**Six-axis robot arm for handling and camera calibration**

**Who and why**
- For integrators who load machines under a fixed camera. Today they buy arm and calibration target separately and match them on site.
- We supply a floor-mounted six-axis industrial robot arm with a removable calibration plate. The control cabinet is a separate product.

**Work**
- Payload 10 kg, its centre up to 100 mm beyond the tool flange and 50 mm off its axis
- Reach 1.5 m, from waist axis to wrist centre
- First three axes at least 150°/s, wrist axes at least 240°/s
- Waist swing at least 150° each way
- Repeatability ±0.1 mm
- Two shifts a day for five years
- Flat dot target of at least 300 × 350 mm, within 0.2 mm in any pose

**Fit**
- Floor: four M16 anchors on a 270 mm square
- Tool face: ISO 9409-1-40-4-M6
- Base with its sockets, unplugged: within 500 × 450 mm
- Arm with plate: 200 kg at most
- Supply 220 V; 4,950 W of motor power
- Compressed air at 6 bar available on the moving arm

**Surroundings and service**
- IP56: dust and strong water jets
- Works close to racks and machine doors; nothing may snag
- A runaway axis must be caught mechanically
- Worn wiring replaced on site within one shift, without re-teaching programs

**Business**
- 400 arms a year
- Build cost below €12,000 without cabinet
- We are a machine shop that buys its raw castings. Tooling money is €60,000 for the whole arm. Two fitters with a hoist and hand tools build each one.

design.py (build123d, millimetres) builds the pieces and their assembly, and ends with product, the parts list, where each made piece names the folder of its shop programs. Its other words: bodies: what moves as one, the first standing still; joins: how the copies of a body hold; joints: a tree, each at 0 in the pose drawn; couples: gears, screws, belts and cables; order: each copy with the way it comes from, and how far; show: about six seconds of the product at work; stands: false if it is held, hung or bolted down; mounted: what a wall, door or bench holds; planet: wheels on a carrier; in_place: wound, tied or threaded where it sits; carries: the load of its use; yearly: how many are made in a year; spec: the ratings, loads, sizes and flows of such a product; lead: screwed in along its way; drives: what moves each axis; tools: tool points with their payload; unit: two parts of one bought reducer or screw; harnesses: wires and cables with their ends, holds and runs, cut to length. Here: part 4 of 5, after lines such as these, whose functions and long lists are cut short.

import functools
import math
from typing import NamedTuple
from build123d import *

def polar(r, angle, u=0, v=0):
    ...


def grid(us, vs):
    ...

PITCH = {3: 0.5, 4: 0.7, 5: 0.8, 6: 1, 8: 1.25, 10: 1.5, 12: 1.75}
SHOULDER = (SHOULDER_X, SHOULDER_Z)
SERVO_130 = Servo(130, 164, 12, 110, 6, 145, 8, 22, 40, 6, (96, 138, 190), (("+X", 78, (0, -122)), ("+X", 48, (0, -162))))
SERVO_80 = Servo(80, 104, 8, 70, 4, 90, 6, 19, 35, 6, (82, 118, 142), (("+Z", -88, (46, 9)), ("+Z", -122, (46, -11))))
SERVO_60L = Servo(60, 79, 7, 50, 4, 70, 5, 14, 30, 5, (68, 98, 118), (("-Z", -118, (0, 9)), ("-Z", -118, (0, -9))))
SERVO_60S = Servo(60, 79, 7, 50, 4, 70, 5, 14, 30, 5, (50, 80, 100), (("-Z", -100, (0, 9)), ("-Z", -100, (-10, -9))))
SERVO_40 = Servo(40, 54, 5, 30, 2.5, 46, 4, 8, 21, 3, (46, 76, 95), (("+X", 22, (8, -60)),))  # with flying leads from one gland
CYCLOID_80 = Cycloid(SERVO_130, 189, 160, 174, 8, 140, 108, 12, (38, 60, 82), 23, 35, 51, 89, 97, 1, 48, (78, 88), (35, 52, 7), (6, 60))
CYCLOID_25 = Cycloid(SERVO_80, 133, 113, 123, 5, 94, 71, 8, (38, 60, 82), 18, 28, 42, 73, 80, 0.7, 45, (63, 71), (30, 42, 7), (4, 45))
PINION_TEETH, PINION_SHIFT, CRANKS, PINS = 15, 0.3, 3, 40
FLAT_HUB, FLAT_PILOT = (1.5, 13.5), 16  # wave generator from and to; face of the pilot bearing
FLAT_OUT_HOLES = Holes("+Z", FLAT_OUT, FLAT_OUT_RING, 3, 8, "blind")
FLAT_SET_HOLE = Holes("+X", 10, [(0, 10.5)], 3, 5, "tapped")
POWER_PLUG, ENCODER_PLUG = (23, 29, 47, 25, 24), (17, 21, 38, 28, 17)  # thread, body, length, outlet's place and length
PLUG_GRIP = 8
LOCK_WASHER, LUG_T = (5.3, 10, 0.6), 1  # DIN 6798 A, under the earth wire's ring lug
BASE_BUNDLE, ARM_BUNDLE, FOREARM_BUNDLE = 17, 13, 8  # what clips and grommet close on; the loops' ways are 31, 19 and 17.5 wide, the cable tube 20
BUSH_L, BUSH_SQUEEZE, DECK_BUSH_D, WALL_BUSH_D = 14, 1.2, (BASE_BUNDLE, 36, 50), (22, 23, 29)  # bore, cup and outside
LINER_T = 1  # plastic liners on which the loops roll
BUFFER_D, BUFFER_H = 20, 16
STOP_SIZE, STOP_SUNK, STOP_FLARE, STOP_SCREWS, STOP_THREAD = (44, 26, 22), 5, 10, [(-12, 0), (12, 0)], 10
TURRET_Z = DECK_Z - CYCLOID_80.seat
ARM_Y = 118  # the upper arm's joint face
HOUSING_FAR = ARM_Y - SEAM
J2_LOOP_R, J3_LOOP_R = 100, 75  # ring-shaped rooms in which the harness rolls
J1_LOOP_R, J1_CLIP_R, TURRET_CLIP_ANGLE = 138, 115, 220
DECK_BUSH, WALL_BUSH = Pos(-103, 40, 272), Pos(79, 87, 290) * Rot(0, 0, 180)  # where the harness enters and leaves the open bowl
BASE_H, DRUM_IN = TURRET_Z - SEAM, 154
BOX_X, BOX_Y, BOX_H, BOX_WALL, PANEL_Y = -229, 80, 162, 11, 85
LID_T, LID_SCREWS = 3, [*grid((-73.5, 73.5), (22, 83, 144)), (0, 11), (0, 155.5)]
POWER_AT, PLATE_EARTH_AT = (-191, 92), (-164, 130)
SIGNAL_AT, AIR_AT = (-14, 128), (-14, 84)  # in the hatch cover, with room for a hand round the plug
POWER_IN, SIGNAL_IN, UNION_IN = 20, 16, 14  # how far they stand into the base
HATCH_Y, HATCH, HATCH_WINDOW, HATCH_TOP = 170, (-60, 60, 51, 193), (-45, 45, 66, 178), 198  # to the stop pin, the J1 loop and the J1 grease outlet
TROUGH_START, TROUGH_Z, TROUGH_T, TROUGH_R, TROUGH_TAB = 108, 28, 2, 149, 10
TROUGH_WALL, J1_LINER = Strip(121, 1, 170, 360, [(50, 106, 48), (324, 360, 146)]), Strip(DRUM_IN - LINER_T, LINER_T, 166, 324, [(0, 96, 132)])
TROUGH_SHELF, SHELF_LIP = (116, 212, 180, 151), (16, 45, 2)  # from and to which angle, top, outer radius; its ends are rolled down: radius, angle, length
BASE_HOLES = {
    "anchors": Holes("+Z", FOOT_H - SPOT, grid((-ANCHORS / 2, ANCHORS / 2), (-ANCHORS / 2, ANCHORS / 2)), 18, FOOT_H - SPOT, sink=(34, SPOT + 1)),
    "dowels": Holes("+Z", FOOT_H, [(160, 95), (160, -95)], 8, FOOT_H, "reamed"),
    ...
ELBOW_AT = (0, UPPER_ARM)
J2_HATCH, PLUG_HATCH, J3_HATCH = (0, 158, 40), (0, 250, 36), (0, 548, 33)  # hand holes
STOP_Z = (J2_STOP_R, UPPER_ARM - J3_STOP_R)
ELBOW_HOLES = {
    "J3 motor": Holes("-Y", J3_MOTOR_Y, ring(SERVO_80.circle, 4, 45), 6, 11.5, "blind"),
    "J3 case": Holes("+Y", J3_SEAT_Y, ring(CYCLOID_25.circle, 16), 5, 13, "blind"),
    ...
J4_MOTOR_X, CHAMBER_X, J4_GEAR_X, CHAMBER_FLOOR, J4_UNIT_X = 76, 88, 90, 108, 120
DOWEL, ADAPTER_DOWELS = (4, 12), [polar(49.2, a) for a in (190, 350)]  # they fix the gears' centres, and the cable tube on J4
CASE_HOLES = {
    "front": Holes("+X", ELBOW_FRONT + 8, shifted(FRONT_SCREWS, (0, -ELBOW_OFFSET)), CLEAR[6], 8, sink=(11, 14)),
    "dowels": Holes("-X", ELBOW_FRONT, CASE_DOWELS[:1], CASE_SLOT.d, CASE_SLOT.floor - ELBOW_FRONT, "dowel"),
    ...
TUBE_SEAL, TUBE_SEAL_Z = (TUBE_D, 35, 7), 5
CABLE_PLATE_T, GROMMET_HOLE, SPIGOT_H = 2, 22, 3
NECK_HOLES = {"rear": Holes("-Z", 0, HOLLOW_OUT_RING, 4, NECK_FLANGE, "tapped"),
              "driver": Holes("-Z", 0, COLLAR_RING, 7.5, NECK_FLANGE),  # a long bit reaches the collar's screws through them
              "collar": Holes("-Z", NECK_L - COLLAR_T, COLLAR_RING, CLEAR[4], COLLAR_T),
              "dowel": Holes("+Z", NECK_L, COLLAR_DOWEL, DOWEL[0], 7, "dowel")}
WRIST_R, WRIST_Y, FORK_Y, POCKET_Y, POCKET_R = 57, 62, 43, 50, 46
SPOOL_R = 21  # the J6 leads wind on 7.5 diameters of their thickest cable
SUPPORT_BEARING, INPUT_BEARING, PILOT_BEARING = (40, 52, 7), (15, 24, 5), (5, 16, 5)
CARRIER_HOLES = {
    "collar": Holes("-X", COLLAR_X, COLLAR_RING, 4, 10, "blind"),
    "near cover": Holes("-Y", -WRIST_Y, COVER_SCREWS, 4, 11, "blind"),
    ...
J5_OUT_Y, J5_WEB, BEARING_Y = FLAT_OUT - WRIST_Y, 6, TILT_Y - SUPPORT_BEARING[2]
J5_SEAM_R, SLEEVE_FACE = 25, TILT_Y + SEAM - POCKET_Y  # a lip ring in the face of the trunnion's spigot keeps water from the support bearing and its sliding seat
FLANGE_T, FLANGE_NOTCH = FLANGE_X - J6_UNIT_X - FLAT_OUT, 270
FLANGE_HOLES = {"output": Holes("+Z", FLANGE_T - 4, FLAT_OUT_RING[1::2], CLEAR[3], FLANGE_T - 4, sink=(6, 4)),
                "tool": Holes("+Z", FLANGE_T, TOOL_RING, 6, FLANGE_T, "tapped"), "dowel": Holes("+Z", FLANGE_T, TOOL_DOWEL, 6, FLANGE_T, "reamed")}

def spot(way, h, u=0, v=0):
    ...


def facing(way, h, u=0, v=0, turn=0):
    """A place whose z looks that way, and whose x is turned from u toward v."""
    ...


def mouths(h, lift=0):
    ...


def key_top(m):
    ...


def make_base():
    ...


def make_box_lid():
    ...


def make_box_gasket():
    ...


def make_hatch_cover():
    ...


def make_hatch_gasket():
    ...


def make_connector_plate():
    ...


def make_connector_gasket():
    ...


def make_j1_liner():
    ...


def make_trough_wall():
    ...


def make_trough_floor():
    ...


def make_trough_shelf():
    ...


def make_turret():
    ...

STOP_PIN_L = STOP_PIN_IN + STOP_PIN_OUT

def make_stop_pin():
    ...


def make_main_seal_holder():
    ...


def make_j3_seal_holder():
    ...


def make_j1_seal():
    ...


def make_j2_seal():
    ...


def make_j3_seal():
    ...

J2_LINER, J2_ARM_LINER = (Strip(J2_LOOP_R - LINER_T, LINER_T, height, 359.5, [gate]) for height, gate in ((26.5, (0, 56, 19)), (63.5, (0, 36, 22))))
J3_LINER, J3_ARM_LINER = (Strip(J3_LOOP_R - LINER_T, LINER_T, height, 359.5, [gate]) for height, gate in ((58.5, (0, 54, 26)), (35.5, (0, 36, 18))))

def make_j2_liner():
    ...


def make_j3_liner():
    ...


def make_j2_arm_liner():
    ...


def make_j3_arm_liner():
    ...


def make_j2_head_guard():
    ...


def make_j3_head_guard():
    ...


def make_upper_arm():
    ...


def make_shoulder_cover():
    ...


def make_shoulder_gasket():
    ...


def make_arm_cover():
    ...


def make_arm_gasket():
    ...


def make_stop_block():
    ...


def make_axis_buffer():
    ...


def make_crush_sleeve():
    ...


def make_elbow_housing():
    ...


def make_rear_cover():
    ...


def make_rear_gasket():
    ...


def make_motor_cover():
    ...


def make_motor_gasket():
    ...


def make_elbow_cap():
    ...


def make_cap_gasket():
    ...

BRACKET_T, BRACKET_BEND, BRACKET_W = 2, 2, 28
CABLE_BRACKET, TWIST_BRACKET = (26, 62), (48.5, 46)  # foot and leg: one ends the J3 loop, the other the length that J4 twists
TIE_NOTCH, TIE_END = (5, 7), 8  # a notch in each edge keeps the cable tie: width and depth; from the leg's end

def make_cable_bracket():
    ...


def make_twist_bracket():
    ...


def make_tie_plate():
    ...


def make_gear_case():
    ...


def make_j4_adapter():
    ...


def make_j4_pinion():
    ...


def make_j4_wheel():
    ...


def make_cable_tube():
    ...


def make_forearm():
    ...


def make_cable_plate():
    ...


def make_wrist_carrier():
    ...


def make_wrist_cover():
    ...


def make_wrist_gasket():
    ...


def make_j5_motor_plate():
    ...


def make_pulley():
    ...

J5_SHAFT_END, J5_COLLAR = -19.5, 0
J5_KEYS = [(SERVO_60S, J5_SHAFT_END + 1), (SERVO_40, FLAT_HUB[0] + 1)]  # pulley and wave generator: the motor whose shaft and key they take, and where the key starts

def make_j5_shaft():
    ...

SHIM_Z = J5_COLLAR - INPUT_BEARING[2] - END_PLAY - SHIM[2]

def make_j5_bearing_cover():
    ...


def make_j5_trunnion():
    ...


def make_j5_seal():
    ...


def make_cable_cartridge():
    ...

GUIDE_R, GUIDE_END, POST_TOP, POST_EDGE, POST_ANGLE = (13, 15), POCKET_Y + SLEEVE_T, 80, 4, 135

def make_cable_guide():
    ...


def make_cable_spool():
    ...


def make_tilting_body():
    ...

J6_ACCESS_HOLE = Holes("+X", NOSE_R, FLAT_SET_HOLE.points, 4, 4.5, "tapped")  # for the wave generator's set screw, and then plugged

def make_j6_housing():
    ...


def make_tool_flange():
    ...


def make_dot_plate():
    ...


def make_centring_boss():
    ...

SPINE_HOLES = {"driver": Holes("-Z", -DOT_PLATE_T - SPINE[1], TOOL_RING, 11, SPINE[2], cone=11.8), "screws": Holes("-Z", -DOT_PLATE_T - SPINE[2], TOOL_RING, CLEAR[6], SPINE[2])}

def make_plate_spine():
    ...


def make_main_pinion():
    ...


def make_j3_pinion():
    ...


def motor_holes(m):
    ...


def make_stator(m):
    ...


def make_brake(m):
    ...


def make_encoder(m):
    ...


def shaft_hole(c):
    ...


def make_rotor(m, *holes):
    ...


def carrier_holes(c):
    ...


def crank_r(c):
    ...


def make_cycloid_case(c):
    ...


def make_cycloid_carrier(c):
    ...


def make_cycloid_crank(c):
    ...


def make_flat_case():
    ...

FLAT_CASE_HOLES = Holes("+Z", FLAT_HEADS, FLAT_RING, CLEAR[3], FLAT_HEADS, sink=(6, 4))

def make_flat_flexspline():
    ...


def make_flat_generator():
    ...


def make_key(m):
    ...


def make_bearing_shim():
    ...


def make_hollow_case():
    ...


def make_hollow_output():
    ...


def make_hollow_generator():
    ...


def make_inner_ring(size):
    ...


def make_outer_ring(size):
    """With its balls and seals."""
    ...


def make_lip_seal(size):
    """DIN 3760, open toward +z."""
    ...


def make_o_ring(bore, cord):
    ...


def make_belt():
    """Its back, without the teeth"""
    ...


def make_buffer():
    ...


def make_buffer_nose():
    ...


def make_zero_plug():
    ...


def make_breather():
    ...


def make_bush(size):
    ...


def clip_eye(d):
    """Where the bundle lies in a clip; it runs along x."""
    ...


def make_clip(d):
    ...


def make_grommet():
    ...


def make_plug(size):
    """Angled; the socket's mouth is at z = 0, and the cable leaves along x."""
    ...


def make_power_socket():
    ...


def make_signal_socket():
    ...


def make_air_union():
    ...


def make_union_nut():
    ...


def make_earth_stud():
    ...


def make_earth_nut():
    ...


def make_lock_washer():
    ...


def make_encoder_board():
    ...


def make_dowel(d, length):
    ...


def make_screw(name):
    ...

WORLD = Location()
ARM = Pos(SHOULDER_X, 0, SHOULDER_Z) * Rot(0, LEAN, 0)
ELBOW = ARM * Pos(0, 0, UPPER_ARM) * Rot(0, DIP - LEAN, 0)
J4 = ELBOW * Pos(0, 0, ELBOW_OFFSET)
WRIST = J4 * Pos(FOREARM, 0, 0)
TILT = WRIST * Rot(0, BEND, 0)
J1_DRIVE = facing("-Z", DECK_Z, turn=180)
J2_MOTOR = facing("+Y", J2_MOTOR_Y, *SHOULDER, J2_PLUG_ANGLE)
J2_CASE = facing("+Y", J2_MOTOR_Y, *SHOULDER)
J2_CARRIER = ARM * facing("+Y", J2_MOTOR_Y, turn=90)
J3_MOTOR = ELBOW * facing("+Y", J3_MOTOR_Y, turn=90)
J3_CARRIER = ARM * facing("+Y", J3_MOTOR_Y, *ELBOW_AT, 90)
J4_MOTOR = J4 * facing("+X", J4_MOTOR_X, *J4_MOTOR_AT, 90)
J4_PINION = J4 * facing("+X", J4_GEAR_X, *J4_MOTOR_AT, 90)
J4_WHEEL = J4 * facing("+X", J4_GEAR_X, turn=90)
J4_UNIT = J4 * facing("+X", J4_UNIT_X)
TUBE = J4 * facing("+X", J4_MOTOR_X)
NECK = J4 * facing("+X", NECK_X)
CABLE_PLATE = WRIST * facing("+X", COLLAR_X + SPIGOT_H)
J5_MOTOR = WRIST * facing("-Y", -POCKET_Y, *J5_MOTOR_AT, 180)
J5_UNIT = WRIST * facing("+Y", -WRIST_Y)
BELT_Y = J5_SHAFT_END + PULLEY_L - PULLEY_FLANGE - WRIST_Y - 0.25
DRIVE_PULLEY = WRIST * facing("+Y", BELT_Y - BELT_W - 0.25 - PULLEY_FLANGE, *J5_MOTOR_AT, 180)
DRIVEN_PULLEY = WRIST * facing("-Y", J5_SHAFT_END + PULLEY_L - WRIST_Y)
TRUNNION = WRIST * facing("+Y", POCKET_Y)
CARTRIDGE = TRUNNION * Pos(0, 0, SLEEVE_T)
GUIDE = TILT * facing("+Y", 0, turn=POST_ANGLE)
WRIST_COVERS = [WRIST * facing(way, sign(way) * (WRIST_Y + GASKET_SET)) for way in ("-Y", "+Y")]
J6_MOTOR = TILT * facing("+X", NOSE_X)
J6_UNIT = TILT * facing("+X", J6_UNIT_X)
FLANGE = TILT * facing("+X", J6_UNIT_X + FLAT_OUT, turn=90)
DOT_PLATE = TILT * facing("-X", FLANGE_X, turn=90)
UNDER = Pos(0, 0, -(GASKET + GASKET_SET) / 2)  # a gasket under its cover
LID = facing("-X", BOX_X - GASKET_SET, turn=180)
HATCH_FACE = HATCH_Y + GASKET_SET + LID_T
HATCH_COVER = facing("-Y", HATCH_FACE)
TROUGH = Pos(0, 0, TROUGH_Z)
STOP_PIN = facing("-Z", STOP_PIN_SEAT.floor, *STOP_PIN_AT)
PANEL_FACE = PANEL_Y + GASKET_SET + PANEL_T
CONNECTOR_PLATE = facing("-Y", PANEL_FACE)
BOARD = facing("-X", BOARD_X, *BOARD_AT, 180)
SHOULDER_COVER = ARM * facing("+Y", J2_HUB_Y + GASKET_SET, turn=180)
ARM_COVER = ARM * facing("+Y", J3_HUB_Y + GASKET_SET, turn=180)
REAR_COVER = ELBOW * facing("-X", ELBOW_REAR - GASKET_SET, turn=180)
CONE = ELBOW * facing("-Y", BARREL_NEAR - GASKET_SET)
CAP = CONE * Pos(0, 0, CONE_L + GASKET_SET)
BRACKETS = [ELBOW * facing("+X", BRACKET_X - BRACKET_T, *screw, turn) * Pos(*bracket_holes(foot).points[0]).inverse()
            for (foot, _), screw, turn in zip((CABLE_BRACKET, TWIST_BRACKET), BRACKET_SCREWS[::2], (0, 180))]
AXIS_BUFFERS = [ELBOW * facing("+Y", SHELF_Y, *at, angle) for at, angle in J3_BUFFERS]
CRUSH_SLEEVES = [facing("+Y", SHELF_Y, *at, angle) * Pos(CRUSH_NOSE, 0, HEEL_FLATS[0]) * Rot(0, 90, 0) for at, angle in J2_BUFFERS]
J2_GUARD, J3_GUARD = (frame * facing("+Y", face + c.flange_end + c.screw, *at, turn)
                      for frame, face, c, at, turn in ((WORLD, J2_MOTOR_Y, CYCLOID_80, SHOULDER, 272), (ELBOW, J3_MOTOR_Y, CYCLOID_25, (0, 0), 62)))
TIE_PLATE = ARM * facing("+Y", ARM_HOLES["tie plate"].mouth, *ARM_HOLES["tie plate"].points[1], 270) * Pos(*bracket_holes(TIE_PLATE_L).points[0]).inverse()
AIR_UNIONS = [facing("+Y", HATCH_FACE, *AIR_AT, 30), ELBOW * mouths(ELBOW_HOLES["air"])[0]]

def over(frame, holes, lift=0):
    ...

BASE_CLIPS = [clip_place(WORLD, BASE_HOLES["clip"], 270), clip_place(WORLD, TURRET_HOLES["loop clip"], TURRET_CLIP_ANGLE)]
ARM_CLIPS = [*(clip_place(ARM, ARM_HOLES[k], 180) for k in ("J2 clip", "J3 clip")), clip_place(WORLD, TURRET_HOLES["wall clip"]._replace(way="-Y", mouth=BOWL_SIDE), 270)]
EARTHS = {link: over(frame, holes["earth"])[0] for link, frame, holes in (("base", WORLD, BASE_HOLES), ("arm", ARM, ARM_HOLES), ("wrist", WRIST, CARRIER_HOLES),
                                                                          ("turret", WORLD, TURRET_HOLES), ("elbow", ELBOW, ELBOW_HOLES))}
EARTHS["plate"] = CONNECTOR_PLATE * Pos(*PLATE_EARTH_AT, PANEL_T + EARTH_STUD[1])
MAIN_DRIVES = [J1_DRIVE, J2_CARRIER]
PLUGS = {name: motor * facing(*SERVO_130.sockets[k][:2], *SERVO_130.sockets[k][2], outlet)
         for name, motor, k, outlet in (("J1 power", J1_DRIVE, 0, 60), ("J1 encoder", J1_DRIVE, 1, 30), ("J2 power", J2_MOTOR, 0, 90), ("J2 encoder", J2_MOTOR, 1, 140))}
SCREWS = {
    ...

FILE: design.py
    "J6 motor": ("Screw M4x10", over(J6_MOTOR, motor_holes(SERVO_40))),
    "J6 generator": ("Set screw M3x4", over(J6_UNIT, FLAT_SET_HOLE._replace(mouth=key_top(SERVO_40)), 4)),
    "J6 plug": ("Set screw M4x3", over(J6_UNIT, J6_ACCESS_HOLE, -0.3)),
    "J6 unit": ("Screw M3x40", over(J6_UNIT, FLAT_CASE_HOLES)),
    "flange": ("Screw M3x12", over(FLANGE, FLANGE_HOLES["output"])),
    "tool": ("Screw M6x16", over(DOT_PLATE, SPINE_HOLES["screws"])),
}


def screws(name):
    screw = make_screw(name)
    return [place * screw for size, places in SCREWS.values() if size == name for place in places]


def screw_names(*groups):
    names, count = {}, {}
    for group, (size, places) in SCREWS.items():
        names[group] = [f"{size}-{count.get(size, 0) + k + 1}" for k in range(len(places))]
        count[size] = count.get(size, 0) + len(places)
    return [name for group in groups for name in names[group]]


def each(places, piece, z=0):
    return [place * Pos(0, 0, z) * piece for place in places]


def crank_places(c, carrier):
    return [carrier * Rot(0, 0, 360 * k / CRANKS) * Pos(crank_r(c), 0, 0) for k in range(CRANKS)]


def seal_z(c):
    return c.rear - 1 - c.seal[2]


if __name__ == "__main__":
    assembly = Compound(children=[
        WORLD * make_base(),  # Base-1
        LID * make_box_lid(),  # Box lid-1
        LID * UNDER * make_box_gasket(),  # Box gasket-1
        HATCH_COVER * make_hatch_cover(),  # Hatch cover-1
        facing("-Y", HATCH_Y) * UNDER * make_hatch_gasket(),  # Hatch gasket-1
        *each([p for k in ("drain", "box drain") for p in mouths(BASE_HOLES[k])], make_breather()),  # Breather
        Pos(0, 0, BASE_H - 1.5 - J1_LINER.height) * Rot(0, 0, TROUGH_START) * make_j1_liner(),  # J1 liner-1
        TROUGH * make_trough_floor(),  # Trough floor-1
        TROUGH * Pos(0, 0, TROUGH_T) * Rot(0, 0, TROUGH_START) * make_trough_wall(),  # Trough wall-1
        Pos(0, 0, TROUGH_SHELF[2] - TROUGH_T) * make_trough_shelf(),  # Trough shelf-1
        CONNECTOR_PLATE * make_connector_plate(),  # Connector plate-1
        facing("-Y", PANEL_Y) * UNDER * make_connector_gasket(),  # Connector gasket-1
        facing("+Y", PANEL_FACE, *POWER_AT) * make_power_socket(),  # Power socket-1
        facing("+Y", HATCH_FACE, *SIGNAL_AT) * make_signal_socket(),  # Signal socket-1
        *each(AIR_UNIONS, make_air_union()),  # Air union
        AIR_UNIONS[0] * Pos(0, 0, -LID_T - 5) * make_union_nut(),  # Union nut-1
        BOARD * make_encoder_board(),  # Encoder board-1
        *each(EARTHS.values(), make_lock_washer()),  # Earth lock washer
        EARTHS["plate"] * make_earth_stud(),  # Earth stud-1
        EARTHS["plate"] * Pos(0, 0, LOCK_WASHER[2] + LUG_T) * make_earth_nut(),  # Earth nut-1
        STOP_PIN * make_stop_pin(),  # Stop pin-1
        STOP_PIN * Pos(0, 0, STOP_PIN_L - BUFFER_H) * make_buffer(),  # Buffer-1
        *each(AXIS_BUFFERS, make_axis_buffer()),  # Axis buffer
        *each(CRUSH_SLEEVES, make_crush_sleeve()),  # Crush sleeve
        *each(CRUSH_SLEEVES, make_buffer_nose()),  # Buffer nose
        DECK_BUSH * make_bush(DECK_BUSH_D),  # Deck bush-1
        WALL_BUSH * make_bush(WALL_BUSH_D),  # Wall bush-1
        *each(BASE_CLIPS, make_clip(BASE_BUNDLE)),  # Base clip
        WORLD * make_turret(),  # Turret-1
        facing("-Z", TURRET_Z) * make_j1_seal(),  # J1 seal-1
        facing("+Y", HOUSING_FAR, *SHOULDER) * make_j2_seal(),  # J2 seal-1
        J2_GUARD * make_j2_head_guard(),  # J2 head guard-1
        J2_GUARD * Pos(0, 0, LINER_T) * make_j2_liner(),  # J2 liner-1
        *each([J1_DRIVE, J2_CASE], make_main_seal_holder()),  # Main seal holder
        *each([J1_DRIVE, J2_CASE], make_cycloid_case(CYCLOID_80)),  # Main reducer case
        *each(MAIN_DRIVES, make_cycloid_carrier(CYCLOID_80)),  # Main reducer carrier
        *each([p for drive in MAIN_DRIVES for p in crank_places(CYCLOID_80, drive)], make_cycloid_crank(CYCLOID_80)),  # Main reducer crank
        *each(MAIN_DRIVES, make_o_ring(156, 2), CYCLOID_80.seat - 5),  # Main case O-ring
        *each(MAIN_DRIVES, make_o_ring(132, 2), CYCLOID_80.out - 0.8),  # Main carrier O-ring
        *each(MAIN_DRIVES, make_o_ring(107, 1.5), SERVO_130.spigot_h / 2),  # Main motor O-ring
        *each(MAIN_DRIVES, make_lip_seal(CYCLOID_80.seal), seal_z(CYCLOID_80)),  # Main lip seal
        *each(MAIN_DRIVES, make_main_pinion()),  # Main pinion
        J1_DRIVE * make_stator(SERVO_130),  # J1 stator-1
        J1_DRIVE * make_brake(SERVO_130),  # J1 brake-1
        J1_DRIVE * make_encoder(SERVO_130),  # J1 encoder-1
        J1_DRIVE * make_rotor(SERVO_130, shaft_hole(CYCLOID_80)),  # J1 rotor-1
        J2_MOTOR * make_stator(SERVO_130),  # J2 stator-1
        J2_MOTOR * make_brake(SERVO_130),  # J2 brake-1
        J2_MOTOR * make_encoder(SERVO_130),  # J2 encoder-1
        J2_CARRIER * make_rotor(SERVO_130, shaft_hole(CYCLOID_80)),  # J2 rotor-1
        PLUGS["J1 power"] * make_plug(POWER_PLUG),  # J1 power plug-1
        PLUGS["J1 encoder"] * make_plug(ENCODER_PLUG),  # J1 encoder plug-1
        PLUGS["J2 power"] * make_plug(POWER_PLUG),  # J2 power plug-1
        PLUGS["J2 encoder"] * make_plug(ENCODER_PLUG),  # J2 encoder plug-1
        ARM * make_upper_arm(),  # Upper arm-1
        ARM * facing("-Y", HOUSING_FAR + 1 + J2_ARM_LINER.height, turn=103) * make_j2_arm_liner(),  # J2 arm liner-1
        ARM * facing("-Y", HOUSING_FAR + 1 + J3_ARM_LINER.height, *ELBOW_AT, 223) * make_j3_arm_liner(),  # J3 arm liner-1
        SHOULDER_COVER * make_shoulder_cover(),  # Shoulder cover-1
        SHOULDER_COVER * UNDER * make_shoulder_gasket(),  # Shoulder gasket-1
        ARM_COVER * make_arm_cover(),  # Arm cover-1
        ARM_COVER * UNDER * make_arm_gasket(),  # Arm gasket-1
        *each([ARM * facing("-Y", ARM_Y + STOP_SUNK, 0, z, turn) for z, turn in zip(STOP_Z, (0, 180))], make_stop_block()),  # Stop block
        *each(ARM_CLIPS, make_clip(ARM_BUNDLE)),  # Arm clip
        TIE_PLATE * make_tie_plate(),  # Tie plate-1
        ELBOW * make_elbow_housing(),  # Elbow housing-1
        ELBOW * facing("+Y", HOUSING_FAR) * make_j3_seal(),  # J3 seal-1
        J3_GUARD * make_j3_head_guard(),  # J3 head guard-1
        J3_GUARD * Pos(0, 0, LINER_T) * make_j3_liner(),  # J3 liner-1
        J3_MOTOR * make_j3_seal_holder(),  # J3 seal holder-1
        J3_MOTOR * make_cycloid_case(CYCLOID_25),  # J3 reducer case-1
        J3_CARRIER * make_cycloid_carrier(CYCLOID_25),  # J3 reducer carrier-1
        *each(crank_places(CYCLOID_25, J3_CARRIER), make_cycloid_crank(CYCLOID_25)),  # J3 reducer crank
        J3_MOTOR * Pos(0, 0, CYCLOID_25.seat - 5) * make_o_ring(109, 2),  # J3 case O-ring-1
        J3_MOTOR * Pos(0, 0, CYCLOID_25.out - 0.8) * make_o_ring(86, 2),  # J3 carrier O-ring-1
        J3_MOTOR * Pos(0, 0, SERVO_80.spigot_h / 2) * make_o_ring(67, 1.5),  # J3 motor O-ring-1
        J3_MOTOR * Pos(0, 0, seal_z(CYCLOID_25)) * make_lip_seal(CYCLOID_25.seal),  # J3 lip seal-1
        J3_CARRIER * make_j3_pinion(),  # J3 pinion-1
        J3_MOTOR * make_stator(SERVO_80),  # J3 stator-1
        J3_MOTOR * make_brake(SERVO_80),  # J3 brake-1
        J3_MOTOR * make_encoder(SERVO_80),  # J3 encoder-1
        J3_CARRIER * make_rotor(SERVO_80, shaft_hole(CYCLOID_25)),  # J3 rotor-1
        CONE * make_motor_cover(),  # Motor cover-1
        CONE * UNDER * make_motor_gasket(),  # Motor gasket-1
        CAP * make_elbow_cap(),  # Elbow cap-1
        CAP * UNDER * make_cap_gasket(),  # Cap gasket-1
        REAR_COVER * make_rear_cover(),  # Rear cover-1
        REAR_COVER * UNDER * make_rear_gasket(),  # Rear gasket-1
        BRACKETS[0] * make_cable_bracket(),  # Cable bracket-1
        BRACKETS[1] * make_twist_bracket(),  # Twist bracket-1
        J4 * make_gear_case(),  # Gear case-1
        *each(over(ELBOW, ELBOW_HOLES["dowels"]), make_dowel(6, 16), -8),  # Case dowel
        *each([*over(J4, CASE_HOLES["adapter dowels"]), *over(NECK, NECK_HOLES["dowel"])], make_dowel(*DOWEL), -DOWEL[1] / 2),  # Small dowel
        J4 * make_j4_adapter(),  # J4 adapter-1
        J4_UNIT * make_hollow_case(),  # J4 circular spline-1
        J4_UNIT * make_hollow_output(),  # J4 flexspline-1
        J4_WHEEL * Pos(0, 0, J4_UNIT_X - J4_GEAR_X) * make_hollow_generator(),  # J4 wave generator-1
        J4_UNIT * Pos(0, 0, -3) * make_o_ring(64, 1.5),  # J4 unit O-ring-1
        J4_MOTOR * Pos(0, 0, SERVO_60L.spigot_h / 2) * make_o_ring(47, 1.5),  # J4 motor O-ring-1
        J4_WHEEL * make_j4_wheel(),  # J4 wheel-1
        J4_PINION * make_j4_pinion(),  # J4 pinion-1
        J4_MOTOR * make_stator(SERVO_60L),  # J4 stator-1
        J4_MOTOR * make_brake(SERVO_60L),  # J4 brake-1
        J4_MOTOR * make_encoder(SERVO_60L),  # J4 encoder-1
        J4_MOTOR * make_rotor(SERVO_60L),  # J4 rotor-1
        TUBE * make_cable_tube(),  # Cable tube-1
        NECK * make_forearm(),  # Forearm-1
        NECK * Pos(0, 0, TUBE_SEAL_Z + TUBE_SEAL[2]) * Rot(180, 0, 0) * make_lip_seal(TUBE_SEAL),  # J4 lip seal-1
        CABLE_PLATE * make_cable_plate(),  # Cable plate-1
        CABLE_PLATE * make_grommet(),  # Grommet-1
        WRIST * make_wrist_carrier(),  # Wrist carrier-1
        *each(WRIST_COVERS, make_wrist_cover()),  # Wrist cover
        *each([p * UNDER for p in WRIST_COVERS], make_wrist_gasket()),  # Wrist gasket
        J5_MOTOR * make_j5_motor_plate(),  # J5 motor plate-1
        J5_MOTOR * make_stator(SERVO_60S),  # J5 stator-1
        J5_MOTOR * make_brake(SERVO_60S),  # J5 brake-1
        J5_MOTOR * make_encoder(SERVO_60S),  # J5 encoder-1
        J5_MOTOR * make_rotor(SERVO_60S),  # J5 rotor-1
        *each([DRIVE_PULLEY, DRIVEN_PULLEY], make_pulley()),  # Pulley
        WRIST * facing("-Y", BELT_Y) * make_belt(),  # Belt-1
        J5_UNIT * make_j5_shaft(),  # J5 shaft-1
        J5_UNIT * Pos(0, 0, J5_KEYS[0][1]) * make_key(SERVO_60S),  # Pulley key-1
        J5_UNIT * Pos(0, 0, J5_KEYS[1][1]) * make_key(SERVO_40),  # Generator key-1
        J5_UNIT * Pos(0, 0, SHIM_Z) * make_bearing_shim(),  # Bearing shim-1
        J5_UNIT * make_j5_bearing_cover(),  # J5 bearing cover-1
        J5_UNIT * Pos(0, 0, J5_COLLAR - INPUT_BEARING[2]) * make_inner_ring(INPUT_BEARING),  # Input bearing inner-1
        J5_UNIT * Pos(0, 0, J5_COLLAR - INPUT_BEARING[2]) * make_outer_ring(INPUT_BEARING),  # Input bearing outer-1
        J5_UNIT * Pos(0, 0, FLAT_PILOT) * make_inner_ring(PILOT_BEARING),  # Pilot bearing inner-1
        J5_UNIT * Pos(0, 0, FLAT_PILOT) * make_outer_ring(PILOT_BEARING),  # Pilot bearing outer-1
        J5_UNIT * make_flat_case(),  # J5 circular spline-1
        TILT * facing("+Y", -WRIST_Y) * make_flat_flexspline(),  # J5 flexspline-1
        J5_UNIT * make_flat_generator(),  # J5 wave generator-1
        TRUNNION * make_j5_trunnion(),  # J5 trunnion-1
        TRUNNION * facing("-Z", SLEEVE_FACE) * make_j5_seal(),  # J5 seal-1
        WRIST * facing("+Y", BEARING_Y) * make_inner_ring(SUPPORT_BEARING),  # Support bearing inner-1
        WRIST * facing("+Y", BEARING_Y) * make_outer_ring(SUPPORT_BEARING),  # Support bearing outer-1
        CARTRIDGE * make_cable_cartridge(),  # Cable cartridge-1
        over(WRIST, CARRIER_HOLES["zero"])[0] * make_zero_plug(),  # Zero plug-1
        GUIDE * make_cable_guide(),  # Cable guide-1
        GUIDE * make_cable_spool(),  # Cable spool-1
        TILT * make_tilting_body(),  # Tilting body-1
        J6_UNIT * make_j6_housing(),  # J6 housing-1
        J6_MOTOR * make_stator(SERVO_40),  # J6 stator-1
        J6_MOTOR * make_brake(SERVO_40),  # J6 brake-1
        J6_MOTOR * make_encoder(SERVO_40),  # J6 encoder-1
        J6_MOTOR * make_rotor(SERVO_40),  # J6 rotor-1
        J6_UNIT * make_flat_case(),  # J6 circular spline-1
        J6_UNIT * make_flat_flexspline(),  # J6 flexspline-1
        J6_UNIT * make_flat_generator(),  # J6 wave generator-1
        FLANGE * make_tool_flange(),  # Tool flange-1
        FLANGE * mouths(FLANGE_HOLES["dowel"], -FLANGE_T)[0] * make_dowel(6, 14),  # Tool dowel-1
        DOT_PLATE * make_dot_plate(),  # Dot plate-1
        DOT_PLATE * make_centring_boss(),  # Centring boss-1
        DOT_PLATE * make_plate_spine(),  # Plate spine-1
        *screws("Button screw M3x8"),  # Button screw M3x8
        *screws("Button screw M4x10"),  # Button screw M4x10
        *screws("Button screw M4x12"),  # Button screw M4x12
        *screws("Button screw M4x16"),  # Button screw M4x16
        *screws("Screw M3x10"),  # Screw M3x10
        *screws("Screw M3x12"),  # Screw M3x12
        *screws("Screw M3x30"),  # Screw M3x30
        *screws("Screw M3x40"),  # Screw M3x40
        *screws("Screw M4x10"),  # Screw M4x10
        *screws("Screw M4x16"),  # Screw M4x16
        *screws("Screw M4x20"),  # Screw M4x20
        *screws("Screw M4x25"),  # Screw M4x25
        *screws("Screw M4x35"),  # Screw M4x35
        *screws("Screw M4x45"),  # Screw M4x45
        *screws("Screw M5x10"),  # Screw M5x10
        *screws("Screw M5x12"),  # Screw M5x12
        *screws("Screw M5x16"),  # Screw M5x16
        *screws("Screw M5x25"),  # Screw M5x25
        *screws("Screw M6x16"),  # Screw M6x16
        *screws("Screw M6x20"),  # Screw M6x20
        *screws("Screw M6x60"),  # Screw M6x60
        *screws("Screw M8x25"),  # Screw M8x25
        *screws("Screw M8x30"),  # Screw M8x30
        *screws("Screw M12x35"),  # Screw M12x35
        *screws("Set screw M3x4"),  # Set screw M3x4
        *screws("Set screw M4x3"),  # Set screw M4x3
        *screws("Set screw M4x6"),  # Set screw M4x6
        *screws("Set screw M6x6"),  # Set screw M6x6
        *screws("Set screw M8x8"),  # Set screw M8x8
        *screws("Sunk screw M3x8"),  # Sunk screw M3x8
        *screws("Sunk screw M3x10"),  # Sunk screw M3x10
        *screws("Sunk screw M4x12"),  # Sunk screw M4x12
        *screws("Sunk screw M4x16"),  # Sunk screw M4x16
        *screws("Sunk screw M6x20"),  # Sunk screw M6x20
    ])


# ================================================================ product
def point(frame, x=0, y=0, z=0):
    return [round(v, 3) for v in (frame * Pos(x, y, z)).position]


def heading(frame, x=0, y=0, z=1):
    return [round(v, 6) for v in ((frame * Pos(x, y, z)).position - frame.position).normalized()]


def ones(*pieces):
    return [f"{piece}-1" for piece in pieces]


def made(name, material, finish, **more):
    return {name: {"folder": name.lower().replace(" ", "_"), "material": material, "finish": finish, **more}}


def bought(name, sold_as, finish, grams=None, material=None, threads=None):
    given = {"bought": sold_as, "finish": finish, "grams": grams, "material": material, "threads": threads}
    return {name: {k: v for k, v in given.items() if v}}


def taps(*sets):
    return [{"male": False, "d": h.d, "pitch": PITCH[h.d], "from": point(p), "to": point(p, z=-h.depth)} for h in sets for p in mouths(h)]


def fine_thread(male, d, place, length):
    return {"male": male, "d": d, "pitch": 1, "from": point(place), "to": point(place, z=-length)}

def servo(axis, m, rating, finish, grams, rotor_holes=()):
    name = f"AC servo motor {m.side} frame, {rating}, 5000 rpm at most, with shaft seal, 24 V spring brake for the rated torque and 23-bit absolute encoder"
    sockets = [fine_thread(True, plug[0], facing(way, h, *at), PLUG_GRIP) for plug, (way, h, at) in zip((POWER_PLUG, ENCODER_PLUG), m.sockets) if m is SERVO_130]
    return {**bought(f"{axis} stator", name, finish, 0.52 * grams), **bought(f"{axis} rotor", name, "steel", 0.24 * grams, threads=taps(*rotor_holes)),
            **bought(f"{axis} brake", name, finish, 0.21 * grams, threads=sockets), **bought(f"{axis} encoder", name, "black plastic", 0.03 * grams)}


def cycloid_ratio(c):
    return 1 + PINS * c.teeth / PINION_TEETH


def cycloid(prefix, c, size, grams):
    name = f"two-stage cycloidal reducer size {size}, {cycloid_ratio(c):.0f}:1, with angular-contact main bearings and output seal"
    return {**bought(f"{prefix} reducer case", name, "steel", 0.52 * grams), **bought(f"{prefix} reducer carrier", name, "steel", 0.42 * grams, threads=taps(carrier_holes(c))),
            **bought(f"{prefix} reducer crank", name, "blackened steel", 0.02 * grams)}


def flat_unit(axis, ratio):
    name = f"flat strain wave reducer size 20, {ratio}:1, with sealed crossed-roller output bearing"
    return {**bought(f"{axis} circular spline", name, "steel", 330), **bought(f"{axis} flexspline", name, "steel", 240, threads=taps(FLAT_OUT_HOLES)),
            **bought(f"{axis} wave generator", name, "blackened steel", 80, threads=taps(FLAT_SET_HOLE))}


def bearing(name, sold_as, grams=None):
    return {**bought(f"{name} inner", sold_as, "steel", grams and 0.4 * grams), **bought(f"{name} outer", sold_as, "steel", grams and 0.6 * grams)}


def motor_case(axis):
    return ones(f"{axis} stator", f"{axis} brake", f"{axis} encoder")


def put(copies, frame=WORLD, way=(0, 0, 1), travel=300):
    return {"put": [copies] if isinstance(copies, str) else copies, "from": heading(frame, *way), "travel": travel}


def drive_in(*groups, travel=160):
    return [put(screw_names(group), SCREWS[group][1][0], travel=travel) for group in groups]


def aside(name, first, steps, frame=WORLD, way=(0, 0, 1), travel=300):
    """Built on the bench, then put on as one."""
    return [{"group": name, "steps": [{"put": first}, *steps]}, put(f"@{name}", frame, way, travel)]


def fit_cycloid(axis, prefix, n, frame):
    unit = [f"{prefix} reducer case-{n}", f"{prefix} reducer carrier-{n}", *CRANK_COPIES[axis]]
    return [put(f"{prefix} seal holder-{n}", frame), put(f"{prefix} lip seal-{n}", frame), *aside(f"{axis} reducer", unit, [put(f"{prefix} case O-ring-{n}", frame, BACK), put(f"{prefix} carrier O-ring-{n}", frame)], frame),
            *drive_in(f"{axis} case", f"{axis} grease"), *(put(f"{axis} {piece}-1", frame) for piece in ("seal", "head guard", "liner")[:1 if axis == "J1" else 3])]


def fit_main_motor(axis, prefix, n, frame):
    steps = [put(f"{prefix} motor O-ring-{n}", frame), put(f"{prefix} pinion-{n}", frame), *drive_in(f"{axis} pinion")]
    return [*aside(f"{axis} motor", [*motor_case(axis), f"{axis} rotor-1"], steps, frame, BACK), *drive_in(f"{axis} motor")]


def hinge(name, on, moves, frame, way=(0, 0, 1), span=None):
    return {"name": name, "type": "hinge", "on": on, "moves": moves, "at": point(frame), "axis": heading(frame, *way), **({"range": span} if span else {})}


AHEAD, SIDE, BACK = (1, 0, 0), (0, 1, 0), (0, 0, -1)
WHITE, BLACK, RUBBER = "#e4e7ea paint", "#141516 paint", "black rubber"
IRON, CAST_ALU, ALU, GEAR_STEEL, TOUGH_STEEL = "ductile iron", "aluminium A356", "aluminium 6061-T6", "case-hardening steel 16MnCr5", "alloy steel 42CrMo4"
J4_RATIO, J5_RATIO, J6_RATIO = 50, 100, 50
HOLLOW_UNIT = f"hollow-shaft strain wave reducer size 25, {J4_RATIO}:1, with input shaft seals and sealed crossed-roller output bearing"
CRANK_COPIES = {axis: [f"{prefix} reducer crank-{first + k}" for k in range(CRANKS)] for axis, prefix, first in (("J1", "Main", 1), ("J2", "Main", 4), ("J3", "J3", 1))}
# axis, unit, place of its carrier, the bodies of carrier and case, output and pinion, and the sense in which the carrier turns against the case
CYCLOID_JOINTS = [("J1", CYCLOID_80, J1_DRIVE, "base", "turret", "Main reducer case-1", "Main pinion-1", 1),
                  ("J2", CYCLOID_80, J2_CARRIER, "upper arm", "turret", "Main reducer carrier-2", "Main pinion-2", 1),
                  ("J3", CYCLOID_25, J3_CARRIER, "upper arm", "elbow", "J3 reducer case-1", "J3 pinion-1", -1)]


# ================================================================ wiring
# The cabinet is a product of its own; power comes in at the base's connector plate, signals and air at its hatch cover.
#   Motors: six PWM drives on a 310 V link from 3 x 220 V mains; 8, 10, 4.4, 2.4, 1.4 and 1.1 A. For the peak torques they give 14.5, 19.7, 8.5, 4.5, 1.7 and 2.8 A
#     for seconds, and no more. Power socket: J1 and J2 on 40 A contacts, the others on 10 A.
#   Brakes: 24 V, 3.2 A in all, one relay output an axis; without current their springs hold. Power socket.
#   Encoders: 5 V, 0.6 A, fused on the encoder board; one RS-485 pair each to its drive. Signal socket. The board's 3.6 V cell keeps their turn counts.
#     The board's lamp is seen with the lid off only: it shows that the 5 V is on, so that the cell may be changed.
#   Stop: the buttons on cabinet and pendant open two channels, which take the torque off all drives and the 24 V off all brakes.
#     Each cable's screen runs on a pin of its own from encoder to signal socket, and the board's screws earth it to the base.
#   Earth: from the power socket's leading contacts to a stud on the connector plate, to a screw of its own in base, turret, upper arm, elbow and wrist carrier, and to each motor.
#   Air: 6 bar, from the hatch cover to the elbow.
# Inside the arm there are no jackets: fine-stranded PTFE wires and one screened pair an encoder slide on each other, greased, in a loose braid.
# Across the open bowl they lie in sealed conduit and sleeves. The harness parts into four bench-tested sections, in upper arm, elbow and wrist;
# each axis has small plugs of its own there, which pass the bushes' holes, the loops' rooms and the cable tube one after another.
MOTOR_WIRES = [("AWG14", 8, "AWG24", 0.9), ("AWG14", 10, "AWG24", 0.9), ("AWG20", 4.4, "AWG26", 0.45),
               ("AWG22", 2.4, "AWG26", 0.35), ("AWG22", 1.4, "AWG26", 0.3), ("AWG22", 1.1, "AWG26", 0.3)]  # size and amps, of motor and of brake
M23_PINS = (1, 2, 6, 3, 4, 5)  # of U, V, W, earth and the brake's two in the power plugs of J1 and J2: M23, 5 + PE, whose third place is the leading contact on the shell
DATA_CABLE_D, HOSE_D = 2.8, 6
AXES = range(1, 7)


def encoder_nets(k):
    return ["+5V", "GND", f"SD{k}P", f"SD{k}N", "VBAT", "GND", "SCREEN"]


SIGNAL_NETS = ["+5V_IN", "+5V_IN", "GND", "GND", *(net for k in AXES for net in encoder_nets(k)[2:4]), "SCREEN"]


def wire(net, start, end, size, colour, amps=0):
    return [net, start, end, f"{size} PTFE flex 600 V {colour}", amps]


def motor_wires(k, start, end, skip=0):
    """At its start it skips the pins that other axes take."""
    size, amps, brake, brake_amps = MOTOR_WIRES[k - 1]
    cores = [(f"U{k}", size, "red", amps), (f"V{k}", size, "white", amps), (f"W{k}", size, "black", amps), ("PE", size, "green-yellow"),
             (f"BRAKE{k}", brake, "brown", brake_amps), (f"BRAKE{k}_0V", brake, "blue", brake_amps)]
    return [wire(net, f"{start}.{pin + skip}", f"{end}.{pin if k in POWER_PAIRS else M23_PINS[pin - 1]}", *kind) for pin, (net, *kind) in enumerate(cores, 1)]


def encoder_wires(k, start, end, skip=0):
    return [wire(encoder_nets(k)[pin - 1], f"{start}.{pin}", f"{end}.{pin + skip}", "AWG26", colour, 0.1) for pin, colour in ((1, "red"), (2, "black"), (5, "orange"), (6, "brown"))]


def data_cable(k, start, end, skip=0):
    cores = [[encoder_nets(k)[pin - 1], str(pin), str(pin + skip), colour, amps] for pin, colour, amps in ((3, "blue", 0.05), (4, "violet", 0.05), (7, "grey", 0))]  # the last is the screen's tail
    return {"kind": "2xAWG26 PTFE twisted pair screened robot cable 600 V", "d": DATA_CABLE_D, "from": start, "to": end, "cores": cores}


def earth_wire(start, end, size):
    return wire("PE", start, end, size, "green-yellow")


def connections(motors, encoders, earths=(), hoses=()):
    return {"wires": [*(w for ends in motors for w in motor_wires(*ends)), *(w for ends in encoders for w in encoder_wires(*ends)), *(earth_wire(*ends) for ends in earths)],
            "cables": [*(data_cable(*ends) for ends in encoders), *({"kind": "PU hose 6x4", "d": HOSE_D, "from": start, "to": end} for start, end in hoses)]}


def earth_lug(link, out):
    place = EARTHS[link]
    return {f"{link} earth": {"on": f"Earth lock washer-{list(EARTHS).index(link) + 1}", "by": "ring M5", "at": point(place, z=LOCK_WASHER[2]), "out": out, "row": heading(place)}}


def in_power_socket(rise, **kind):
    return {**kind, "at": list(spot("Y", PANEL_FACE - POWER_IN, POWER_AT[0], POWER_AT[1] + rise)), "out": [0, -1, 0]}


def power_module(rise, poles, amps):
    return in_power_socket(rise, on="Connector plate-1", drawn="Power socket-1", by=f"heavy-duty {poles}", amps=amps, keyed="its place in the socket's frame", fitted_in_place=True)


# Inline pairs. Each parting has its body and frame, the way toward the tool, the way of the rows, and its pairs' places
POWER_PAIRS = {3: "Mini-Fit 2x4", 4: "Micro-Fit 2x5", 5: "Micro-Fit 2x4", 6: "Micro-Fit 2x3"}  # all rated 600 V
HOUSINGS = {**{f"power{k}": by for k, by in POWER_PAIRS.items()}, **{f"signal{k}": f"Nano-Fit 2x{4 + k % 2}" for k in POWER_PAIRS}, "air": "fitting"}
PARTINGS = {"arm": ("upper arm", ARM, (0, 0, 1), AHEAD, {name: (x, y, PLUG_HATCH[1]) for name, (x, y) in zip(HOUSINGS, [*grid((-26, -6, 11, 25), (179,)), *grid((-18, -3, 12, 27, -32), (164,))])}),
            "elbow": ("elbow", ELBOW, BACK, AHEAD, {name: (-86, y, 134) for name, y in (("signal5", -8), ("signal6", 1), ("power5", 11), ("power6", 22))}),
            "wrist": ("forearm", WRIST, AHEAD, BACK, {"power6": (-58, 61, 35), "signal6": (-58, 72, 33)})}


def pair_halves(parting, mates, side):
    """Those on the tool's side (1) or on the base's (-1)."""
    body, frame, way, row, places = PARTINGS[parting]
    return {f"{parting} {name}": {"by": HOUSINGS[name], "mates": f"{mates}.{parting} {name}", "body": body, "at": point(frame, *at), "out": heading(frame, *(side * v for v in way)),
                                  "row": heading(frame, *row), "keyed": "size and keying colour"} for name, at in places.items()}


def air_fitting(n):
    return {f"air{n}": {"on": f"Air union-{n}", "by": "fitting", "at": point(AIR_UNIONS[n - 1], z=-UNION_IN), "out": heading(AIR_UNIONS[n - 1], *BACK)}}


def drawn_plug(axis, use, size, by):
    place = PLUGS[f"{axis} {use}"]
    return {"on": f"{axis} brake-1", "drawn": f"{axis} {use} plug-1", "by": by, "at": point(place, size[4], 0, size[3] - PLUG_GRIP), "out": heading(place, *AHEAD)}


def motor_plugs(k, m, frame, power, **more):
    places = [frame * facing(way, h, *at) for way, h, at in m.sockets]
    return {f"{end}{k}": {"on": on, "by": by, "at": point(place), "out": heading(place), "row": heading(frame, *SIDE), **more}
            for end, on, by, place in zip("me", ones(f"J{k} brake", f"J{k} encoder"), (power, "JST GH 7"), places)}


def in_clip(copy, place, d):
    return {"by": copy, "at": point(place, 0, *clip_eye(d)), "along": heading(place, *AHEAD)}


def on_bracket(copy, place, leg, side):
    return {"tie": copy, **breakout(place, (side, 0, leg - TIE_END), (0, 0, 1))}


def breakout(frame, at, along):
    return {"at": point(frame, *at), "along": heading(frame, *along)}


def led(frame, *points):
    return [point(frame, *p) for p in points]


def sweep_round(frame, axis, at, r, h, first, last):
    count = math.ceil(abs(last - first) / 25)
    return led(frame, *(spot(axis, h, *polar(r, first + (last - first) * k / count, *at)) for k in range(count + 1)))


def rolling_loop(frame, axis, at, r, heights, first, bend, last):
    """Round the axis at one height, over in a U, and back at the other: the U rolls half as far as the joint turns."""
    middle, half = sum(heights) / 2, (heights[1] - heights[0]) / 2
    lead = math.copysign(math.degrees(half / r), bend - first)
    u = [spot(axis, middle - along, *polar(r, bend + lead * across / half, *at)) for along, across in (polar(half, a) for a in (45, 90, 135))]
    return [*sweep_round(frame, axis, at, r, heights[0], first, bend), *led(frame, *u), *sweep_round(frame, axis, at, r, heights[1], bend, last)]


def covered(cover, *via):
    return {"via": list(via), "cover": cover}


def in_trough(r, angle, z):
    return point(WORLD, *polar(r, angle), z)


def on_trough(d, angle, z):
    return {"by": "tape", "on": "Trough wall-1", **breakout(Rot(0, 0, angle), (TROUGH_WALL.r + TROUGH_WALL.t + d / 2, 0, z), (0, 1, -0.3))}


HARNESSES = [
    {"name": "Base", "after": "Buffer-1",
     "ends": {"power1": power_module(22, 7, 40), "power2": power_module(7, 7, 40), "power3": power_module(-15, 36, 10),
              "lower earth": in_power_socket(-37, on="Power socket-1", by="ferrule"), "upper earth": in_power_socket(37, on="Power socket-1", by="ferrule"),
              "splice": {"by": "splice", **breakout(WORLD, (-174, 44, 92), BACK)},
              **earth_lug("base", BACK), **earth_lug("plate", BACK), **earth_lug("turret", (-0.6, -0.8, 0)), **earth_lug("arm", heading(ARM)), **air_fitting(1),
              **{f"b{k}": {"board": "Encoder board-1", "ref": f"J{k}", "keyed": "numbered sleeves"} for k in AXES},
              **{f"m{k}": drawn_plug(f"J{k}", "power", POWER_PLUG, "M23 6") for k in (1, 2)}, **{f"e{k}": drawn_plug(f"J{k}", "encoder", ENCODER_PLUG, "M17 8") for k in (1, 2)},
              **pair_halves("arm", "Arm", -1)},
     "holds": {**{f"base clip {k + 1}": in_clip(f"Base clip-{k + 1}", place, BASE_BUNDLE) for k, place in enumerate(BASE_CLIPS)},
               "arm clip": in_clip("Arm clip-1", ARM_CLIPS[0], ARM_BUNDLE), "wall clip": in_clip("Arm clip-3", ARM_CLIPS[2], ARM_BUNDLE),
               **{f"{name.lower()} bush": {"by": f"{name} bush-1", **breakout(place, (-BUSH_L / 4, 0, 0), AHEAD)} for name, place in (("Deck", DECK_BUSH), ("Wall", WALL_BUSH))},
               "encoders": breakout(WORLD, (-184, 8, 42), (1, 0.5, 0)), "box": breakout(WORLD, (-176, 30, 52), (1, -0.2, -0.4)), "window": breakout(WORLD, (-141, 6, 42), (1, -1.2, 0)),
               "hose": on_trough(HOSE_D, 150, 58), "cave": breakout(WORLD, (128, -10, 303), (0.3, -1, 0.3))},
     "runs": [
         # in the base's box
         ["lower earth", 185, *led(WORLD, (-208, 42, 38), (-221, 10, 24), (-215, -40, 23), (-190, -58, 23)), "base earth"],
         ["upper earth", 57, *led(WORLD, (-184, 47, 122)), "splice"], ["plate earth", 80, *led(WORLD, (-164, 78, 104), (-165, 64, 108), (-170, 50, 114)), "splice"], ["splice", 52, *led(WORLD, (-186, 37, 68)), "box"],
         ["power1", 110, *led(WORLD, (-198, 42, 106), (-204, 29, 82), (-196, 30, 62)), "box"], ["power2", 95, *led(WORLD, (-198, 48, 94), (-205, 37, 76), (-196, 33, 61)), "box"],
         ["power3", 65, *led(WORLD, (-196, 50, 72), (-192, 36, 60)), "box"],
         ["box", 47, *led(WORLD, (-156, 21, 45)), "window"],
         *([f"b{k}", 91 + 4 * k, *led(WORLD, (-203, 20 - 12 * k, 88), (-215, 10 - 9 * k, 68), (-204, -4 - 3 * k, 47)), "encoders"] for k in AXES),
         ["encoders", 49, *led(WORLD, (-160, 15, 40)), "window"], covered("braid", "window", 50, "base clip 1"),
         covered("sleeve", "air1", 175, in_trough(126, 100, 84), in_trough(132, 115, 80), in_trough(132, 130, 70), "hose"), ["hose", 105, in_trough(125, 170, 46), "base clip 1"],
         # round J1, up into the turret, and to its two motors
         covered("braid", "base clip 1", 835, *rolling_loop(WORLD, "Z", (0, 0), J1_LOOP_R, (39.5, 194), 225, 323, 240), "base clip 2",
                 194, *led(WORLD, (-121, -61, 200), (-135, -34, 218), (-139, -10, 245), (-138, 14, 266), (-128, 35, 272)), "deck bush"),
         ["base clip 2", 62, *led(WORLD, (-116, -68, 204), (-113, -58, 208)), "turret earth"],
         covered("sleeve", "deck bush", 155, *led(WORLD, (-72, 50, 284), (-70, 62, 306), (-84, 54, 320), (-94, 30, 324)), "m1"),
         covered("sleeve", "deck bush", 195, *led(WORLD, (-68, 44, 284), (-52, 62, 312), (-52, 68, 344), (-62, 50, 372)), "e1"),
         covered("conduit 10", "deck bush", 126, *led(WORLD, (-70, 54, 280), (-40, 82, 290)), "wall clip", 190, *led(WORLD, (45, 72, 297), (85, 54, 295), (115, 42, 291), (123, 15, 295)), "cave"),
         covered("sleeve", "cave", 65, *led(WORLD, (132, -40, 319)), "m2"),
         covered("sleeve", "cave", 135, *led(WORLD, (145, -45, 311), (168, -82, 320), (170, -105, 329)), "e2"),
         # across the bowl and round J2
         covered("conduit 16", "deck bush", 202, *led(WORLD, (-68, 52, 270), (-38, 76, 270), (0, 85, 271), (40, 87, 281)), "wall bush"),
         covered("braid", "wall bush", 835, *led(WORLD, (125, 94, 301), (160, 97, 308)), *rolling_loop(WORLD, "Y", SHOULDER, J2_LOOP_R - 8, (98, 184), 270, 350, 165),
                 *led(ARM, (-55, 179, 80), (-36, 176, 120)), "arm clip"),
         ["arm clip", 100, *led(ARM, (-20, 180, 186), (-2, 180, 198), (13, 172, 190)), "arm earth"],
         *(["arm clip", round(95 + 0.35 * x) + 12 * (name == "air"), *led(ARM, (x / 2 - 14, y / 2 + 87, 203)), f"arm {name}"] for name, (x, y, _) in PARTINGS["arm"][-1].items()),
     ],
     **connections([*((k, f"power{k}", f"m{k}") for k in (1, 2)), *((k, "power3", f"arm power{k}", 6 * (k - 3)) for k in POWER_PAIRS)],
                   [(k, f"b{k}", f"arm signal{k}" if k in POWER_PAIRS else f"e{k}") for k in AXES],
                   [("lower earth.1", "base earth.1", "2.5 mm2"), ("upper earth.1", "splice.1", "2.5 mm2"), ("splice.1", "arm power3.7", "AWG20"), ("splice.1", "arm power5.7", "AWG22"),
                    *(("splice.1", f"{link} earth.1", size) for link, size in (("plate", "AWG14"), ("turret", "AWG14"), ("arm", "AWG20")))], [("air1", "arm air")])},
    {"name": "Arm", "after": "@elbow",
     "ends": {**pair_halves("arm", "Base", 1), **pair_halves("elbow", "Forearm", -1), **earth_lug("elbow", heading(ELBOW, 0, 1, 1)), **air_fitting(2),
              **motor_plugs(3, SERVO_80, J3_MOTOR, "Mini-Fit 2x3"), **motor_plugs(4, SERVO_60L, J4_MOTOR, "Micro-Fit 2x3")},
     "holds": {"plate": {"tie": "Tie plate-1", **breakout(TIE_PLATE, (TIE_END, 0, BRACKET_T + ARM_BUNDLE / 2), AHEAD)}, "arm clip": in_clip("Arm clip-2", ARM_CLIPS[1], ARM_BUNDLE),
               "elbow": on_bracket("Cable bracket-1", BRACKETS[0], CABLE_BRACKET[1], BRACKET_T + ARM_BUNDLE / 2)},
     "runs": [
         # up the arm and round J3
         *([f"arm {name}", 90 if name == "air" else 81, "plate"] for name in HOUSINGS),
         covered("braid", "plate", 224, "arm clip", 720, *led(ARM, (-27, 150, 585), (-42, 153, 615)), *rolling_loop(ARM, "Y", ELBOW_AT, J3_LOOP_R - 8, (156, 66), 210, -54, -30),
                 *led(ELBOW, (66, 64, 45), (52, 56, 84), (18, 43, 101)), "elbow"),
         # in the elbow
         ["elbow", 190, *led(ELBOW, (-58, 37, 105), (-72, 34, 122), (-70, 18, 150), (-68, -4, 166), (-74, 12, 174)), "air2"],
         ["elbow", 120, *led(ELBOW, (-58, 37, 106), (-70, 36, 120), (-72, 12, 126), (-68, -7, 141)), "m4"],
         ["elbow", 120, *led(ELBOW, (-58, 37, 104), (-76, 35, 118), (-78, 22, 136), (-66, 11, 144)), "e4"],
         covered("braid", "elbow", 185, *led(ELBOW, (-54, 38, 96), (-64, 34, 78), (-58, 14, 60), (-30, -15, 54), (2, -45, 49)), "m3"),
         covered("braid", "elbow", 235, *led(ELBOW, (-58, 38, 98), (-74, 35, 82), (-76, 14, 62), (-60, -12, 57), (-34, -34, 55), (-15, -62, 50), (-11, -90, 46)), "e3"),
         ["elbow", 115, *led(ELBOW, (-58, 34, 106), (-66, 10, 116), (-70, -18, 122), (-80, -33, 122)), "elbow earth"],
         *(["elbow", round(164 - 1.3 * y), *led(ELBOW, (-60, 44, 105), (-78, 45, 124), (-88, 38, 148), (-90, 19 + y / 2, 172 - y / 2), (-87, y, 154)), f"elbow {name}"] for name, (_, y, _) in PARTINGS["elbow"][-1].items()),
     ],
     **connections([(k, f"arm power{k}", f"m{k}" if k < 5 else f"elbow power{k}") for k in POWER_PAIRS], [(k, f"arm signal{k}", f"e{k}" if k < 5 else f"elbow signal{k}") for k in POWER_PAIRS],
                   [("arm power3.7", "elbow earth.1", "AWG20"), ("arm power5.7", "elbow power5.7", "AWG22")], [("arm air", "air2")])},
    {"name": "Forearm", "after": "@cable plate",
     "ends": {**pair_halves("elbow", "Arm", 1), **pair_halves("wrist", "J6 leads", -1), **motor_plugs(5, SERVO_60S, J5_MOTOR, "Micro-Fit 2x3"), **earth_lug("wrist", heading(WRIST, -1, 0, 0))},
     "holds": {"twist": on_bracket("Twist bracket-1", BRACKETS[1], TWIST_BRACKET[1], -FOREARM_BUNDLE / 2),
               "grommet": {"by": "Grommet-1", **breakout(CABLE_PLATE, (0, 0, CABLE_PLATE_T / 2), BACK)}},
     "runs": [*([f"elbow {name}", round(64 + abs(y) / 4), *led(ELBOW, (-85, 3 + 0.5 * y, 104), (-74, 1 + 0.2 * y, 89)), "twist"] for name, (_, y, _) in PARTINGS["elbow"][-1].items()),
              covered("braid", "twist", 505, *led(J4, (10, 0, 0), (72, 0, 0), (180, 0, 0), (320, 0, -7)), "grommet"),
              ["grommet", 150, *led(WRIST, (-160, 12, -4), (-139, 40, -9), (-134, 68, -9), (-114, 78, -9)), "m5"],
              ["grommet", 175, *led(WRIST, (-160, 12, 3), (-139, 40, 7), (-133, 68, 9), (-113, 79, 9), (-95, 71, 9)), "e5"],
              ["grommet", 155, *led(WRIST, (-158, 8, -13), (-136, 26, -31), (-118, 45, -37), (-104, 52, -38)), "wrist earth"],
              ["grommet", 170, *led(WRIST, (-158, 8, 13), (-136, 20, 31), (-116, 33, 37), (-100, 47, 38), (-84, 58, 36)), "wrist power6"],
              ["grommet", 175, *led(WRIST, (-158, 10, 13), (-136, 26, 31), (-116, 44, 36), (-102, 60, 36), (-84, 70, 34)), "wrist signal6"]],
     **connections([(5, "elbow power5", "m5"), (6, "elbow power6", "wrist power6")], [(5, "elbow signal5", "e5"), (6, "elbow signal6", "wrist signal6")], [("elbow power5.7", "wrist earth.1", "AWG22")])},
    {"name": "J6 leads", "after": "@J6 drive",
     "ends": {**pair_halves("wrist", "Forearm", 1), **motor_plugs(6, SERVO_40, J6_MOTOR, "lead", pitch=0.4)},
     "holds": {"cartridge": {"tie": "Cable cartridge-1", **breakout(WRIST, (0, 66, 38.8), AHEAD)}, "spool": {"tie": "Cable spool-1", **breakout(GUIDE, (SPOOL_R + 2.7, 0, POST_TOP - 3), SIDE)}},
     "runs": [["wrist power6", 54, "cartridge"], ["wrist signal6", 55, "cartridge"],
              ["cartridge", 350, *led(WRIST, *(spot("Y", 64 + 0.55 * k, *polar(max(35 - 2 * k, 25), 60 - 30 * k)) for k in range(23))), "spool"],
              ["spool", 96, *led(GUIDE, (19, 12, 76), (7, 17, 72), (-2, 11, 63), (-2, 4, 52), (4, 2, 38)), "m6"]],
     **connections([(6, "wrist power6", "m6")], [(6, "wrist signal6", "m6", 6)])},
    {"name": "Signal", "after": "@trough",
     "ends": {"socket": {"on": "Hatch cover-1", "drawn": "Signal socket-1", "by": "M23 17", "at": list(spot("Y", HATCH_FACE - SIGNAL_IN, *SIGNAL_AT)), "out": [0, -1, 0]},
              "board": {"board": "Encoder board-1", "ref": "J7"}},
     "holds": {"trough": on_trough(5, 140, 95)},
     "runs": [covered("twisted", "socket", 160, in_trough(132, 100, 134), in_trough(138, 114, 130), in_trough(130, 128, 104), "trough",
                      225, *led(WORLD, (-124, 56, 72), (-148, 50, 62), (-170, 56, 58), (-200, 58, 64), (-218, 44, 90), (-206, 25, 111)), "board")],
     "wires": [[net, f"socket.{pin}", f"board.{pin}", "AWG24 PTFE " + {"+5V_IN": "red", "GND": "black", "SCREEN": "grey"}.get(net, "blue" if pin % 2 else "violet"), 0.3 if pin < 5 else 0.05]
               for pin, net in enumerate(SIGNAL_NETS, 1)]},
]

product = {
    "name": "Six-axis industrial robot arm, 10 kg at 1.5 m, with calibration plate",
    "yearly": 400,
    "pieces": {
        **made("Base", IRON, BLACK), **made("Turret", IRON, WHITE), **made("Upper arm", IRON, WHITE),
        **{k: v for name in ("Elbow housing", "Gear case", "Motor cover", "Forearm", "Wrist carrier", "Wrist cover", "Tilting body") for k, v in made(name, CAST_ALU, WHITE).items()},
        **{k: v for name in ("Box", "Hatch", "Connector", "Shoulder", "Arm", "Motor", "Cap", "Rear", "Wrist") for k, v in made(f"{name} gasket", "rubber NBR", "light grey rubber" if name in ("Motor", "Rear", "Wrist") else RUBBER).items()},
        **{k: v for name in ("Main pinion", "J3 pinion", "Cable tube") for k, v in made(name, GEAR_STEEL, "steel").items()},
        **made("J4 pinion", TOUGH_STEEL, "steel"), **made("J4 wheel", TOUGH_STEEL, "steel"),
        **{k: v for axis in ("J1", "J2", "J3", "J5") for k, v in made(f"{axis} seal", "rubber NBR", "light grey rubber").items()},
